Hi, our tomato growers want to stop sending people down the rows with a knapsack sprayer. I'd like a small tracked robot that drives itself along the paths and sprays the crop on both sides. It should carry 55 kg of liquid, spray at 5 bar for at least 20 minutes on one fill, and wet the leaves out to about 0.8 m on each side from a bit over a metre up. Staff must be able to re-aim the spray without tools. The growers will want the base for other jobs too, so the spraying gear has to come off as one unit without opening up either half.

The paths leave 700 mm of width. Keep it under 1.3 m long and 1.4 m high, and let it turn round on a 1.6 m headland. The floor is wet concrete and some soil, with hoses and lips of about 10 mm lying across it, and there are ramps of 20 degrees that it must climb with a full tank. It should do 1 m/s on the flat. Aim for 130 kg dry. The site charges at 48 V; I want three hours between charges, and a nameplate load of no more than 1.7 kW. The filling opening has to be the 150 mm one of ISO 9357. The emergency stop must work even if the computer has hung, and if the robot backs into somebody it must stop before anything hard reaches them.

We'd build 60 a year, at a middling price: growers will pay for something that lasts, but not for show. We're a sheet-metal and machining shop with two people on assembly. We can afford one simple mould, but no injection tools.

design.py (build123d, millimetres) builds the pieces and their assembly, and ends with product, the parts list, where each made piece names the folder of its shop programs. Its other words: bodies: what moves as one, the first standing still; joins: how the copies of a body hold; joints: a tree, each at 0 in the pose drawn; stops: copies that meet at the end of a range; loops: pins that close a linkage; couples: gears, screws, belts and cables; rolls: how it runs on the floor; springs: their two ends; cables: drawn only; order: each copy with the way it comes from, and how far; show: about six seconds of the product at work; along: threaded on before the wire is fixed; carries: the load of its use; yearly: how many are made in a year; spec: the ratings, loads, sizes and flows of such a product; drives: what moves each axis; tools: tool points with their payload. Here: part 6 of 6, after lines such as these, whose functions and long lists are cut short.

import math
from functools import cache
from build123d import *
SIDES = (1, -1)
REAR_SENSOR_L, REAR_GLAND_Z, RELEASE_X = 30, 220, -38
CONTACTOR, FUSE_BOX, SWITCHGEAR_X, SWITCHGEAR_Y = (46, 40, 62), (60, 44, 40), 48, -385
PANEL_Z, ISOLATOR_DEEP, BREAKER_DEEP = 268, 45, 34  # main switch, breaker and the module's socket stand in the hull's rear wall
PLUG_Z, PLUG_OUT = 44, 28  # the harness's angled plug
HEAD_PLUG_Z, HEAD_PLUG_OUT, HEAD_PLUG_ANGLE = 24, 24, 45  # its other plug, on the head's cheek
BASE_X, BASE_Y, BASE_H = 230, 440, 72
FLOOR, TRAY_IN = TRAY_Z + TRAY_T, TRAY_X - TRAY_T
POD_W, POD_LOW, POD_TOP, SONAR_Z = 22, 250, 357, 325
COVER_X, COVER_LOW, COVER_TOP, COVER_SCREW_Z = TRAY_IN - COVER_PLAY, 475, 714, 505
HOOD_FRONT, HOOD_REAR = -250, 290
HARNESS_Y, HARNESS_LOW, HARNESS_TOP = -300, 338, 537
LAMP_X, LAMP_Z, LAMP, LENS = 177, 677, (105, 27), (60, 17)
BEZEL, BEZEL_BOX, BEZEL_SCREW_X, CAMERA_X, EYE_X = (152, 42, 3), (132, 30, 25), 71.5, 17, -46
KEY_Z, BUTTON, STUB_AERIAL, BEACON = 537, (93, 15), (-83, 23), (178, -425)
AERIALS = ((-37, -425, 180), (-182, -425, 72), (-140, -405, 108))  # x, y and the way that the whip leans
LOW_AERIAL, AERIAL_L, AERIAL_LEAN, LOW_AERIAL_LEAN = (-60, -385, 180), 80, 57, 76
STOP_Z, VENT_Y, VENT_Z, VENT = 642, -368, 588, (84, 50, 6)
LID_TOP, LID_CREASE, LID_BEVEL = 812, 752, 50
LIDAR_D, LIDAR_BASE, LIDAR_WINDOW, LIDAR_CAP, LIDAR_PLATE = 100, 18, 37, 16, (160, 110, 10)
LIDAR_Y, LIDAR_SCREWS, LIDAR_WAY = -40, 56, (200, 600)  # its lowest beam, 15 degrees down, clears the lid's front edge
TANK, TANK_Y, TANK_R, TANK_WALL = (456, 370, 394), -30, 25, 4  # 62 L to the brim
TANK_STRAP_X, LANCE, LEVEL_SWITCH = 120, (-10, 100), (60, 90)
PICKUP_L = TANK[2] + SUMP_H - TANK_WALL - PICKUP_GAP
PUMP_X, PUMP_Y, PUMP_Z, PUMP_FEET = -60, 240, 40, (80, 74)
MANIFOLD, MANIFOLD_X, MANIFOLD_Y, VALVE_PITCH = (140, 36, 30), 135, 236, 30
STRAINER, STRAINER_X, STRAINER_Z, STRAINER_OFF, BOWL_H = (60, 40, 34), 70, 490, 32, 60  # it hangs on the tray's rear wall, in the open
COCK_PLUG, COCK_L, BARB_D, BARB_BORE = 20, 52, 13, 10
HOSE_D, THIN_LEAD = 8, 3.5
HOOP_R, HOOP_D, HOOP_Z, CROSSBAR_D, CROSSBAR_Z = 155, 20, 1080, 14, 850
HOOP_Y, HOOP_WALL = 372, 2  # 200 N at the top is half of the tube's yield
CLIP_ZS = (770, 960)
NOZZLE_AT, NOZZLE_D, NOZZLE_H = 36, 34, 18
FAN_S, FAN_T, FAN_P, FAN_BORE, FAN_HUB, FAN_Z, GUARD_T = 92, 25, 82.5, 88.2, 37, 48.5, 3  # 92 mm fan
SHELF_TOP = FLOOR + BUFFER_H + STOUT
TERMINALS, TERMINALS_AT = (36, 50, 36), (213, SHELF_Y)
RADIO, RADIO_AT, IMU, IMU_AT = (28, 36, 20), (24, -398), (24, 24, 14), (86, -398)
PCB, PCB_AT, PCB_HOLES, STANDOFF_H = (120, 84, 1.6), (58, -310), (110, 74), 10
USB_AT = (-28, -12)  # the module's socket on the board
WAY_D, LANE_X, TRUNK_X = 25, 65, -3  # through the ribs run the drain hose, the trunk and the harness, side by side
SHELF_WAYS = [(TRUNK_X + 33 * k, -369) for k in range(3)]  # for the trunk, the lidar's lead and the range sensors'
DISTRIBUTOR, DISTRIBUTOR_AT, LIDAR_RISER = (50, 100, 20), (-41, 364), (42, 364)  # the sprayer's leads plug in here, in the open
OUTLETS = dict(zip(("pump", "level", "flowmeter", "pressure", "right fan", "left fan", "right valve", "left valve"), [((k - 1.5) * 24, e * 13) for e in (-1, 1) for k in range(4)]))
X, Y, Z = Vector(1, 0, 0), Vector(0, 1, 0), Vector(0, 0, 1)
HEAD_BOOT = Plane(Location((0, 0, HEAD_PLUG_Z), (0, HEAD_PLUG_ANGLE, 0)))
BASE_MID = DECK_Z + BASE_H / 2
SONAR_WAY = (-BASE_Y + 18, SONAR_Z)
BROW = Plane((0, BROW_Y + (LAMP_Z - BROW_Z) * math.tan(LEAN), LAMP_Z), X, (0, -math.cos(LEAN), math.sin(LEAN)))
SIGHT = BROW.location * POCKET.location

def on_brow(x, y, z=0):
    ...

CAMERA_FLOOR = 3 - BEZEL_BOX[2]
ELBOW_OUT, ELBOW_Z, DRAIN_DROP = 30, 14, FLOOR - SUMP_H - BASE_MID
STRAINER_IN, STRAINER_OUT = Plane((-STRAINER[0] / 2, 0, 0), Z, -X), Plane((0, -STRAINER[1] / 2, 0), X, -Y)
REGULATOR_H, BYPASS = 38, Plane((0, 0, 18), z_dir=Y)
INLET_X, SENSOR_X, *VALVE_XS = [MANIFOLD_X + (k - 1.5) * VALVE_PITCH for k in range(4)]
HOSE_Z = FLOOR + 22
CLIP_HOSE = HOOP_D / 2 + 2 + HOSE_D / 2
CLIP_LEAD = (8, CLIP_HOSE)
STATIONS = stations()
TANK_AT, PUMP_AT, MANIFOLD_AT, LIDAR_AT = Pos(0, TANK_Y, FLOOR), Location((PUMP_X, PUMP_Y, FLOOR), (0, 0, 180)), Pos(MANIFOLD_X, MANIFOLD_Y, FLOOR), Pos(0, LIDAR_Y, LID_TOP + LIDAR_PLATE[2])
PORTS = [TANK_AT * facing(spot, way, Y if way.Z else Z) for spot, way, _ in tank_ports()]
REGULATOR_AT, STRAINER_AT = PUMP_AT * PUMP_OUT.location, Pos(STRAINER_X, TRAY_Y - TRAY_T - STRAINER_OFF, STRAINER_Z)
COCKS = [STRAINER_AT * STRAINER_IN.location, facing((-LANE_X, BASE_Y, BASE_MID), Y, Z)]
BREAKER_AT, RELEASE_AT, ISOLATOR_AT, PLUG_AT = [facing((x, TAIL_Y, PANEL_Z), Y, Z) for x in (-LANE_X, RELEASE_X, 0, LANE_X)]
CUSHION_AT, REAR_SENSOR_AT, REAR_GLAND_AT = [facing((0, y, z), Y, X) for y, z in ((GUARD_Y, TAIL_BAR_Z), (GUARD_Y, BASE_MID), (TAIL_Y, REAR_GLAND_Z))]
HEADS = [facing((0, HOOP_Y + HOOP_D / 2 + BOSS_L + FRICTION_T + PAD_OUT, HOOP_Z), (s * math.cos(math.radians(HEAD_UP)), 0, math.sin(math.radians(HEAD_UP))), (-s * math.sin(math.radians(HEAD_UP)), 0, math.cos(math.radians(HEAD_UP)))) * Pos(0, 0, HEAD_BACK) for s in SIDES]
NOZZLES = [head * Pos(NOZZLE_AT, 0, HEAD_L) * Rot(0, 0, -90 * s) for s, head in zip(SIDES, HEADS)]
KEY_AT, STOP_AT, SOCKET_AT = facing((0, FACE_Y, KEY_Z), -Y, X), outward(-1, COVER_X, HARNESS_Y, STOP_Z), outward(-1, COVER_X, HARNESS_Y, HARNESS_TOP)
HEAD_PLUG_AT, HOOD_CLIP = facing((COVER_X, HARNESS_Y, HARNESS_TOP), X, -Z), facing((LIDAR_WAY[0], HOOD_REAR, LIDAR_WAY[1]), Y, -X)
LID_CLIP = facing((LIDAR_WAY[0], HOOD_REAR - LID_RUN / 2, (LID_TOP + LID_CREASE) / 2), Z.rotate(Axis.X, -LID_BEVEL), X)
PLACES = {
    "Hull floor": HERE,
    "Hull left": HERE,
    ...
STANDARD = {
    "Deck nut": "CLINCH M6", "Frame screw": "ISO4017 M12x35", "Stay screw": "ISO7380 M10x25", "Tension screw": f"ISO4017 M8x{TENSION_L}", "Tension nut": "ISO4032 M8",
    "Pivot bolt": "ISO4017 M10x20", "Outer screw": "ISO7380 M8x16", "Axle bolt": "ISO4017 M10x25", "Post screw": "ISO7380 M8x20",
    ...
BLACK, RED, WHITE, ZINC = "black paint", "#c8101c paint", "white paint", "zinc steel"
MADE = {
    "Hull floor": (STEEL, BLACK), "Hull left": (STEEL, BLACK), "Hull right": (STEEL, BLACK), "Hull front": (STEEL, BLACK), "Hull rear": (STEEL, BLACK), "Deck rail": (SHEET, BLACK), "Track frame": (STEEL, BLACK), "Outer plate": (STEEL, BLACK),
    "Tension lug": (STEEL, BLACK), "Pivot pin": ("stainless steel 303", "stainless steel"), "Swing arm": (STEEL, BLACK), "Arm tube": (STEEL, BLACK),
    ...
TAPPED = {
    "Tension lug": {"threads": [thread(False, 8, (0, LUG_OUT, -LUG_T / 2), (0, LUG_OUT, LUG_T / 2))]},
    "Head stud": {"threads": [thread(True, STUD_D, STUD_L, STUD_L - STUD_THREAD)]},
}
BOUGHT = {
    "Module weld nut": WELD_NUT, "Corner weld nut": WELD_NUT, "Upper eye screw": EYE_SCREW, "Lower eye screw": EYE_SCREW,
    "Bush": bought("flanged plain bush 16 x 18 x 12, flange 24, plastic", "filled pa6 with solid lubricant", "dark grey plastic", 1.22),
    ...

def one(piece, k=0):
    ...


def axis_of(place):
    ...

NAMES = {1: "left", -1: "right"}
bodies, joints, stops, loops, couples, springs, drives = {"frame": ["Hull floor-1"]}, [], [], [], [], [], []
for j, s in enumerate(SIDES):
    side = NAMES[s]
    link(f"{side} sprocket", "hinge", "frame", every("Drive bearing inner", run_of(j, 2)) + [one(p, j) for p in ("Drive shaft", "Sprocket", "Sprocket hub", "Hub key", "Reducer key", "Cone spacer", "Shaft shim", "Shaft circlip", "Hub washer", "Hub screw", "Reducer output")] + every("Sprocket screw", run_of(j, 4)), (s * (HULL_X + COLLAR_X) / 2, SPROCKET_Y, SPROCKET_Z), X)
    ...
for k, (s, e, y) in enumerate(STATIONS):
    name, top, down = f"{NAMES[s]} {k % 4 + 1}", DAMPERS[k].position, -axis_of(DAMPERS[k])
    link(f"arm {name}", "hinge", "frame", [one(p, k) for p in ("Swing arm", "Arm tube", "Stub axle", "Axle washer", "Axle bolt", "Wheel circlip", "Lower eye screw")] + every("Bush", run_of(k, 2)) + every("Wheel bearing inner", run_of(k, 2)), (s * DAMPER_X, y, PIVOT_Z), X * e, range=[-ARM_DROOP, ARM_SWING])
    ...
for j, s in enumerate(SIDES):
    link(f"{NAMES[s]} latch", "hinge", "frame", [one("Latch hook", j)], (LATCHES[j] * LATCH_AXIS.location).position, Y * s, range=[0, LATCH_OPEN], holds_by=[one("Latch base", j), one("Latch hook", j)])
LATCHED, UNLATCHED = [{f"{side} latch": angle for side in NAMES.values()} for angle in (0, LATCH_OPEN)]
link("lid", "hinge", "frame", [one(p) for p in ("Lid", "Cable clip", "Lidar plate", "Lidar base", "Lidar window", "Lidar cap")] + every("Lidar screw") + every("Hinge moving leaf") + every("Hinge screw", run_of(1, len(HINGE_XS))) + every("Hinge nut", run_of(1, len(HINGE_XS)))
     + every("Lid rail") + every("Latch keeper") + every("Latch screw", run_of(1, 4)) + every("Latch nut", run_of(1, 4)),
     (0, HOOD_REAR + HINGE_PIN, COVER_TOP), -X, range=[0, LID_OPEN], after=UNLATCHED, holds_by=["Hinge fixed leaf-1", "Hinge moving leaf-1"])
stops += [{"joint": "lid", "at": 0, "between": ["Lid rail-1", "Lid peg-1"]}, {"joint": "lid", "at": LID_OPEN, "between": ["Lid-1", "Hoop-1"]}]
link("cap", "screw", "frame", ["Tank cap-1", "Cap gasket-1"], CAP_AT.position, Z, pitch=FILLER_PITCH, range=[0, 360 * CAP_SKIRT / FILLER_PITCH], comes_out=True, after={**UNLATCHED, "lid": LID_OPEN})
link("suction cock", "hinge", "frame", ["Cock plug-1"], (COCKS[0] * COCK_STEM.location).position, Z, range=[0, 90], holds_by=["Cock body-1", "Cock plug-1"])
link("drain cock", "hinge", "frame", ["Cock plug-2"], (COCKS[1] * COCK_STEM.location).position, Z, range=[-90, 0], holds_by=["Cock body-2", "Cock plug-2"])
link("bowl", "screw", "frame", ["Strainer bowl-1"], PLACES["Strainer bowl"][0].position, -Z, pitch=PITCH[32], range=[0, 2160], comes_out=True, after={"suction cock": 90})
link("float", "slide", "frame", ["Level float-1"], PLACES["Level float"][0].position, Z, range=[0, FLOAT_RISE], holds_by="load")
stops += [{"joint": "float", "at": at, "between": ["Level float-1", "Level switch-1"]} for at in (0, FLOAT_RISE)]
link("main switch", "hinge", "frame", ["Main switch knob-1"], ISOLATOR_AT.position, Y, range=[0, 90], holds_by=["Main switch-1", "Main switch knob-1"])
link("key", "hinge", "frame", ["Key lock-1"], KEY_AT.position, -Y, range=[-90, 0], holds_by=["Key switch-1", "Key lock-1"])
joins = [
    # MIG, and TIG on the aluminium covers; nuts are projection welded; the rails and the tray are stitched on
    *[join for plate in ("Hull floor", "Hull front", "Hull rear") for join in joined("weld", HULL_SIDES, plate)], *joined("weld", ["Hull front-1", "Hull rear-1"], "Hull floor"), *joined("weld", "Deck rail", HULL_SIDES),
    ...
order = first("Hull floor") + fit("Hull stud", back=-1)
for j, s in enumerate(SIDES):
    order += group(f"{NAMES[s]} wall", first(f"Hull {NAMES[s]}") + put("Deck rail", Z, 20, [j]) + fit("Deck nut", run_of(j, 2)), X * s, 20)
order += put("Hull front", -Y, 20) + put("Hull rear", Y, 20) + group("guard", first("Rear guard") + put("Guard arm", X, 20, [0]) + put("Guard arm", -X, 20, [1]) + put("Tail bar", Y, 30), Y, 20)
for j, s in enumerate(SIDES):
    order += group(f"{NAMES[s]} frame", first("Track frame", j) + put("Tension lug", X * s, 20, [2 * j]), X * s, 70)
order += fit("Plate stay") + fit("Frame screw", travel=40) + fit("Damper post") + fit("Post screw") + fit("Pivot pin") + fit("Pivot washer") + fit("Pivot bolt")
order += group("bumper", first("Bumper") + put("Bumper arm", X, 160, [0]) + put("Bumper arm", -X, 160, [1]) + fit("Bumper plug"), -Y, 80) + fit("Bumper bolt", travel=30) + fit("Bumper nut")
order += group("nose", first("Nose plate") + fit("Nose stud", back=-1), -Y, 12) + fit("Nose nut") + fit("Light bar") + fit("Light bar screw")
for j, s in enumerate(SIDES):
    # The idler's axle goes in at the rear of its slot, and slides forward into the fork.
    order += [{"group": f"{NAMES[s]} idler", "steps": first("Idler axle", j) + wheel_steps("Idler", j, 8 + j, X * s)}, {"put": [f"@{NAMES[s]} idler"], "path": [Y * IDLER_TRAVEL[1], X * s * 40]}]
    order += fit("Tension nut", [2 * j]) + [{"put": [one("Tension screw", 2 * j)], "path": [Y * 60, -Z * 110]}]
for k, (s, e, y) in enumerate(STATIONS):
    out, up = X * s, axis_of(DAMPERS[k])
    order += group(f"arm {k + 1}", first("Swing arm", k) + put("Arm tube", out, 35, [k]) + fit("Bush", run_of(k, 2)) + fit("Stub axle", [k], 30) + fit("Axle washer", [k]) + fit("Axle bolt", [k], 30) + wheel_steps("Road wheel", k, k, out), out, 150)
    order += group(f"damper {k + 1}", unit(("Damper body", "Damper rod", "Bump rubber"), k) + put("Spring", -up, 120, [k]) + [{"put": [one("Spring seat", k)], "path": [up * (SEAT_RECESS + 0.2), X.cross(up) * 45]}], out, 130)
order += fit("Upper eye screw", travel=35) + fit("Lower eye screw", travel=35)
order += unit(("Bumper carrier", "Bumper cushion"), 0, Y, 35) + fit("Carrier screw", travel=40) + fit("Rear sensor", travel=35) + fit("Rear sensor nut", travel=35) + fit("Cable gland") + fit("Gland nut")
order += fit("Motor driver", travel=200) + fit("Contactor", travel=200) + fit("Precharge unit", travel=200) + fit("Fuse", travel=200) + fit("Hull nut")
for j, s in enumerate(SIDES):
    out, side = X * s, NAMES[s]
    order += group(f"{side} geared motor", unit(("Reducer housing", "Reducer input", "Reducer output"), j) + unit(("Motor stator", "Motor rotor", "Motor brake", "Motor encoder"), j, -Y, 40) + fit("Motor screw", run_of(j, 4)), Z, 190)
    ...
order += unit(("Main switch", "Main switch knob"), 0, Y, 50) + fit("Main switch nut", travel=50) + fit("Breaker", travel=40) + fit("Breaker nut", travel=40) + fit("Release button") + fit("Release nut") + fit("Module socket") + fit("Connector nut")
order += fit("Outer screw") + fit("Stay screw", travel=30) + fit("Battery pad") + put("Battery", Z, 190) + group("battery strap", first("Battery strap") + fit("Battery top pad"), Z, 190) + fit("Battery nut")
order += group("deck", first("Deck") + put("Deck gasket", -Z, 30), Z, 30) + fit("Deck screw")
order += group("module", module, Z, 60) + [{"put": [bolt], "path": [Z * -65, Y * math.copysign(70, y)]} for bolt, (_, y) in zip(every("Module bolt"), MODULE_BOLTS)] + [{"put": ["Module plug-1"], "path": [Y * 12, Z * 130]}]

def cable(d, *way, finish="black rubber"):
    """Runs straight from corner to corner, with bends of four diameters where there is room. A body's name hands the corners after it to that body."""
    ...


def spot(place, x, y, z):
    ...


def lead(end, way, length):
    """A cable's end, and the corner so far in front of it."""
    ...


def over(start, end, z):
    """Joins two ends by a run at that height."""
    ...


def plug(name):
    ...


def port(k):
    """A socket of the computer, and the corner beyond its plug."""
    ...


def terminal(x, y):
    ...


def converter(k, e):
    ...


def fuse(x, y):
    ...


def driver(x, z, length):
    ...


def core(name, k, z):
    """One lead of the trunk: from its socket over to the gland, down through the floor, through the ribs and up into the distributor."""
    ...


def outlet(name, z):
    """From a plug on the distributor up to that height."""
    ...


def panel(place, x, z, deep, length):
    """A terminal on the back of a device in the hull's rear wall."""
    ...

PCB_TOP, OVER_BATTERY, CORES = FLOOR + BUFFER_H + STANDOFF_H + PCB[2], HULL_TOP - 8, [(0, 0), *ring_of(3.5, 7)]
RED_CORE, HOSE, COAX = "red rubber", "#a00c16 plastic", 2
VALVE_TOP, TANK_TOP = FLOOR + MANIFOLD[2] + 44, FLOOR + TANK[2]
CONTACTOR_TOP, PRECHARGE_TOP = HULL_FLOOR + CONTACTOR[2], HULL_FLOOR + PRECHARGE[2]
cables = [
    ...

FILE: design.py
    cable(4, *lead(spot(REAR_SENSOR_AT, 0, 0, -REAR_SENSOR_L), -Y, 18), (36, 480, 310), (36, 490, REAR_GLAND_Z + 14), (0, 474, REAR_GLAND_Z + 2.2), (0, 60, REAR_GLAND_Z + 2.2), *reversed(driver(27, 28, 60)), finish="grey rubber"),
    cable(4, *panel(RELEASE_AT, 0, 0, 22, 16), (-26, 375, 256), (-14, 300, 260), (-14, 82, 260), *reversed(driver(-22, 31, 38)), finish="yellow rubber"),
    cable(4, *over(driver(-71, 28, 60), [(-SWITCHGEAR_X - 12, SWITCHGEAR_Y + 8, CONTACTOR_TOP)], OVER_BATTERY - 7), finish="yellow rubber"),
    # The harness: from the hull's terminals to the socket, and from the plug along the ribs and round the outside to the head
    cable(10, *fuse(-10, -4), (SWITCHGEAR_X - 10, SWITCHGEAR_Y - 4, OVER_BATTERY), (LANE_X, 290, OVER_BATTERY), *reversed(panel(PLUG_AT, 0, 2, 12, 60))),
    cable(12, spot(PLUG_AT, PLUG_OUT, 0, PLUG_Z), spot(PLUG_AT, BASE_MID - PANEL_Z, 0, PLUG_Z), (LANE_X, HARNESS_Y, BASE_MID), (BASE_X - 40, HARNESS_Y, HARNESS_LOW - 20), (BASE_X + 24, HARNESS_Y, HARNESS_LOW + 12),
          (302, HARNESS_Y, 440), *[spot(HEAD_PLUG_AT * HEAD_BOOT.location, 0, 0, HEAD_PLUG_OUT + more) for more in (24, 0)]),
    cable(10, *lead(spot(HEAD_PLUG_AT, 0, 0, -12), -X, 62), (110, -272, 590), (110, -272, 685), (205, -272, 685), (205, -272, 520), (*terminal(-8, 18)[0][:2], 460), *terminal(-8, 18)),
    # In the head
    cable(5, *over(terminal(-12, -17), converter(0, -1), 462)), cable(5, *over(terminal(0, -17), converter(1, -1), 474)),
    cable(5, *over(converter(0, 1), plug("supply"), 456)), cable(5, *over(converter(1, 1), port(5), 530)),
    cable(5, *over(terminal(-12, -3), plug("hull"), 492)), cable(THIN_LEAD, *over(terminal(-6, -10), plug("contactor check"), 512)), cable(4, *over(terminal(0, -3), port(9), 550), finish="grey rubber"),
    cable(5, *lead(spot(KEY_AT, 0, 0, -45), Y, 22), (TERMINALS_AT[0] + 12, TERMINALS_AT[1] - 17, KEY_Z), *terminal(12, -17)),
    cable(7, *lead(spot(SOCKET_AT, 0, 0, -26), X, 40), (-100, -338, 566), (*terminal(12, -3)[0][:2], 566), *terminal(12, -3)),
    *[cable(4, *lead(spot(STOP_AT, 0, up, -47), X, 30), (*end[0][:2], STOP_Z - up), *end) for up, end in ((4, plug("stop")), (-4, terminal(10, 8)))],
    cable(THIN_LEAD, *over(lead(on_brow(*BUTTON, -22), -BROW.z_dir, 40), plug("start"), 580)),
    cable(THIN_LEAD, *lead((*BEACON, COVER_TOP - 22), -Z, 12), (*plug("status lamp")[0][:2], 620), *plug("status lamp")),
    *[cable(THIN_LEAD, *over(lead(on_brow(s * LAMP_X, 0, -14), -BROW.z_dir, 55), plug(f"{NAMES[s]} lamp"), 600 + 5 * s)) for s in SIDES],
    *[cable(4, *over(lead(spot(SIGHT, x, 0, CAMERA_FLOOR), -axis_of(SIGHT), 45), port(k), 612)) for x, k in ((CAMERA_X, 10), (EYE_X, 11))],
    *[cable(COAX, *over([(x, y, COVER_TOP - 9)], port(k), z)) for (x, y, _), k, z in zip(AERIALS, (6, 8, 7), (696, 645, 655))],
    cable(COAX, *lead((*LOW_AERIAL[:2], COVER_TOP - 9), -Z, 200), (RADIO_AT[0] - 10, RADIO_AT[1], 470), (RADIO_AT[0] - 10, RADIO_AT[1], SHELF_TOP + RADIO[2])),
    cable(COAX, *over(lead(on_brow(*STUB_AERIAL, -9), -BROW.z_dir, 45), [(*RADIO_AT, SHELF_TOP + RADIO[2])], 515)),
    cable(4, *over([(RADIO_AT[0] + 10, RADIO_AT[1], SHELF_TOP + RADIO[2])], port(2), 505)), cable(THIN_LEAD, *over([(*IMU_AT, SHELF_TOP + IMU[2])], port(0), 498)),
    cable(THIN_LEAD, *over(lead((PCB_AT[0] + USB_AT[0], PCB_AT[1] + USB_AT[1], PCB_TOP + 4), -X, 20), port(4), 450)),
    # Under the floor. The trunk's eight leads share one sheath from the gland on.
    *[core(name, k, 432 + 5 * k) for k, name in enumerate(OUTLETS)],
    *[cable(THIN_LEAD, *over(plug(f"{NAMES[s]} range"), [(SHELF_WAYS[2][0] + 2 * s, SHELF_WAYS[2][1], SONAR_Z)], 476 + 3 * s), (s * 130, *SONAR_WAY), (s * (BASE_X - 6), *SONAR_WAY)) for s in SIDES],
    cable(6, *over(port(3), [(*SHELF_WAYS[1], BASE_MID)], 482), (5.5, -280, BASE_MID), (5.5, LIDAR_RISER[1], BASE_MID), (*LIDAR_RISER, BASE_MID), (*LIDAR_RISER, 535), spot(HOOD_CLIP, 0, -50, 6), spot(HOOD_CLIP, 0, 30, 6), (272, HOOD_REAR + 50, COVER_TOP - 5),
          "lid", spot(LID_CLIP, 0, 55, 6), spot(LID_CLIP, 0, -44, 6), (190, LIDAR_Y + 25, LID_TOP + 7), (115, LIDAR_Y, LID_TOP + 22), spot(LIDAR_AT, 80, 0, 7), spot(LIDAR_AT, LIDAR_D / 2 + 6, 0, 7)),
    # From the distributor, above the floor; the fans' leads are clipped behind the hoop
    cable(4.5, *outlet("pump", 468), (PUMP_X - 40, PUMP_Y, 468), (PUMP_X - 40, PUMP_Y, FLOOR + PUMP_Z + 28)),
    cable(THIN_LEAD, *outlet("level", 462), (-53, 200, 462), (-53, 200, TANK_TOP + 32), (*LEVEL_SWITCH, TANK_TOP + 32), (*LEVEL_SWITCH, TANK_TOP + 12)),
    cable(THIN_LEAD, *outlet("flowmeter", 498), *reversed(lead(spot(PLACES["Flowmeter"][0], 0, -15, 16.5), Y, 22))),
    *[cable(THIN_LEAD, *outlet(name, z), (x, MANIFOLD_Y, z), (x, MANIFOLD_Y, VALVE_TOP)) for name, x, z in zip(("pressure", "right valve", "left valve"), (SENSOR_X, *VALVE_XS), (462, 468, 474))],
    *[cable(THIN_LEAD, *outlet(f"{NAMES[s]} fan", 448), *bay, (x, HOOP_Y + CLIP_HOSE, 560), (x, HOOP_Y + CLIP_HOSE, CLIP_ZS[1] + 40), (x, HOOP_Y + 65, CLIP_ZS[1] + 70),
            f"{NAMES[s]} head", spot(head, -60, 0, -20), spot(head, -60, 0, 36), spot(head, -FAN_S / 2 + 0.2, 0, 36))
      for s, x, head, bay in zip(SIDES, [s * HOOP_R + CLIP_LEAD[0] for s in SIDES], HEADS, ([(0, 416, 452), (125, 416, 460)], [(-125, 408, 460)]))],
    # Hoses: from the dip tube's elbow to cock, strainer and pump; from the flowmeter to the manifold; from each valve to its nozzle; from the sump to the drain cock.
    # The pump gives 4 L/min: at 5 bar the nozzles take 2, which the flowmeter counts, and the rest returns through the lance and stirs the tank.
    # They are hollow; the thick ones have a clip at each barb and the others push into lock rings
    cable(14, *lead(spot(PORTS[0], ELBOW_OUT, 0, ELBOW_Z), Y, 64), (-117, 200, STRAINER_Z), *reversed(lead(spot(COCKS[0], 0, 0, COCK_L), -X, 105)), finish=HOSE),
    cable(14, *lead(spot(STRAINER_AT * STRAINER_OUT.location, 0, 0, 18), -Y, 25), *reversed(lead(spot(PLACES["Pump elbow"][0], ELBOW_OUT, 0, ELBOW_Z), Z, 50)), finish=HOSE),
    cable(16, spot(PORTS[5], ELBOW_OUT, 0, DRAIN_DROP), spot(PLACES["Hose tail"][0], 0, 0, ELBOW_OUT), finish=HOSE),
    cable(HOSE_D, *over([spot(PLACES["Flowmeter"][0], 0, 0, 46)], [(INLET_X, MANIFOLD_Y, FLOOR + MANIFOLD[2] + 14)], 565), finish=HOSE),
    cable(HOSE_D, *lead(spot(REGULATOR_AT * BYPASS.location, 0, 0, 26), -Y, 33), *reversed(lead(spot(PORTS[1], ELBOW_OUT, 0, ELBOW_Z), Y, 51)), finish=HOSE),

    *[cable(HOSE_D, (x, MANIFOLD_Y + MANIFOLD[1] / 2 + 14, HOSE_Z), *bay, (s * HOOP_R, HOOP_Y + CLIP_HOSE, 520), (s * HOOP_R, HOOP_Y + CLIP_HOSE, CLIP_ZS[1] + 36), (s * HOOP_R, 560, CLIP_ZS[1] + 60),
            f"{NAMES[s]} head", spot(nozzle, 110, 0, 6), spot(nozzle, NOZZLE_D / 2 + 12, 0, 6), finish=HOSE)
      for s, x, nozzle, bay in zip(SIDES, reversed(VALVE_XS), NOZZLES, ([(VALVE_XS[1], HOOP_Y + 30, HOSE_Z)], [(VALVE_XS[0], HOOD_REAR + 22, HOSE_Z), (-112, HOOD_REAR + 22, HOSE_Z), (-135, HOOP_Y + 40, HOSE_Z + 20)]))],
]


product = {
    "name": "Tracked greenhouse robot with spraying module",
    "yearly": 60,
    "pieces": {
        **{name: {"folder": name.lower().replace(" ", "_"), "material": material, "finish": finish, **TAPPED.get(name, {})} for name, (material, finish) in MADE.items()},
        **{name: {"bought": size, "finish": {"Nose stud": WHITE, "Filler screw": "stainless steel", "Filler nut": "stainless steel"}.get(name, ZINC)} for name, size in STANDARD.items()},
        **BOUGHT,
    },
    "bodies": bodies,
    "joins": joins,
    "joints": joints,
    "stops": stops,
    "loops": loops,
    "couples": couples,
    "springs": springs,
    "drives": drives,
    "tools": [{"on": "Tank-1", "at": [0, TANK_Y, FLOOR + TANK[2] / 2], "payload_kg": 55}],
    # The road wheels roll on the inside of the tracks, which lie on the floor and run with them; the robot steers by the difference of the two sides
    "rolls": {"along": [0, -1, 0], "wheels": [[f"wheel {NAMES[s]} {k % 4 + 1}", one("Road wheel", k)] for k, (s, _, _) in enumerate(STATIONS)], "driven_by": "wheel left 1"},
    "cables": cables,
    "order": order,
    "show": [
        {"move": UNLATCHED, "seconds": 0.3},
        {"move": {"lid": 55}, "seconds": 0.8},
        {"move": {"lid": 0, "left head": -20, "right head": -20}, "seconds": 0.8},
        {"move": LATCHED, "seconds": 0.3},
        {"light": True, "seconds": 0.3},
        {"move": {"left sprocket": 540, "right sprocket": 540, "left fan": 3600, "right fan": 3600}, "seconds": 2, "steady": True},
        {"move": {"left head": 15, "right head": 15}, "seconds": 0.5},
        {"move": {"left sprocket": 0, "right sprocket": 0, "left fan": 7200, "right fan": 7200}, "seconds": 2, "steady": True},
    ],
    "carries": [{"on": ["Tank-1"], "newtons": 540}],
    "spec": {
        "grams": 130000, "volts": 48, "watts": 1700,
        "flows": [*[{"of": "water", "bar": 5, "in": spot(PORTS[0], 0, 0, 8 - PICKUP_L), "out": spot(nozzle, 0, 0, NOZZLE_H - 1), "bore": 1.2} for nozzle in NOZZLES],
                  {"of": "water", "bar": 0.04, "in": spot(PORTS[5], 0, 0, -6), "out": spot(COCKS[1], 0, 0, COCK_L - 2), "open": {"drain cock": -90}, "shut": {"drain cock": 0}, "bore": 8}],
    },
}
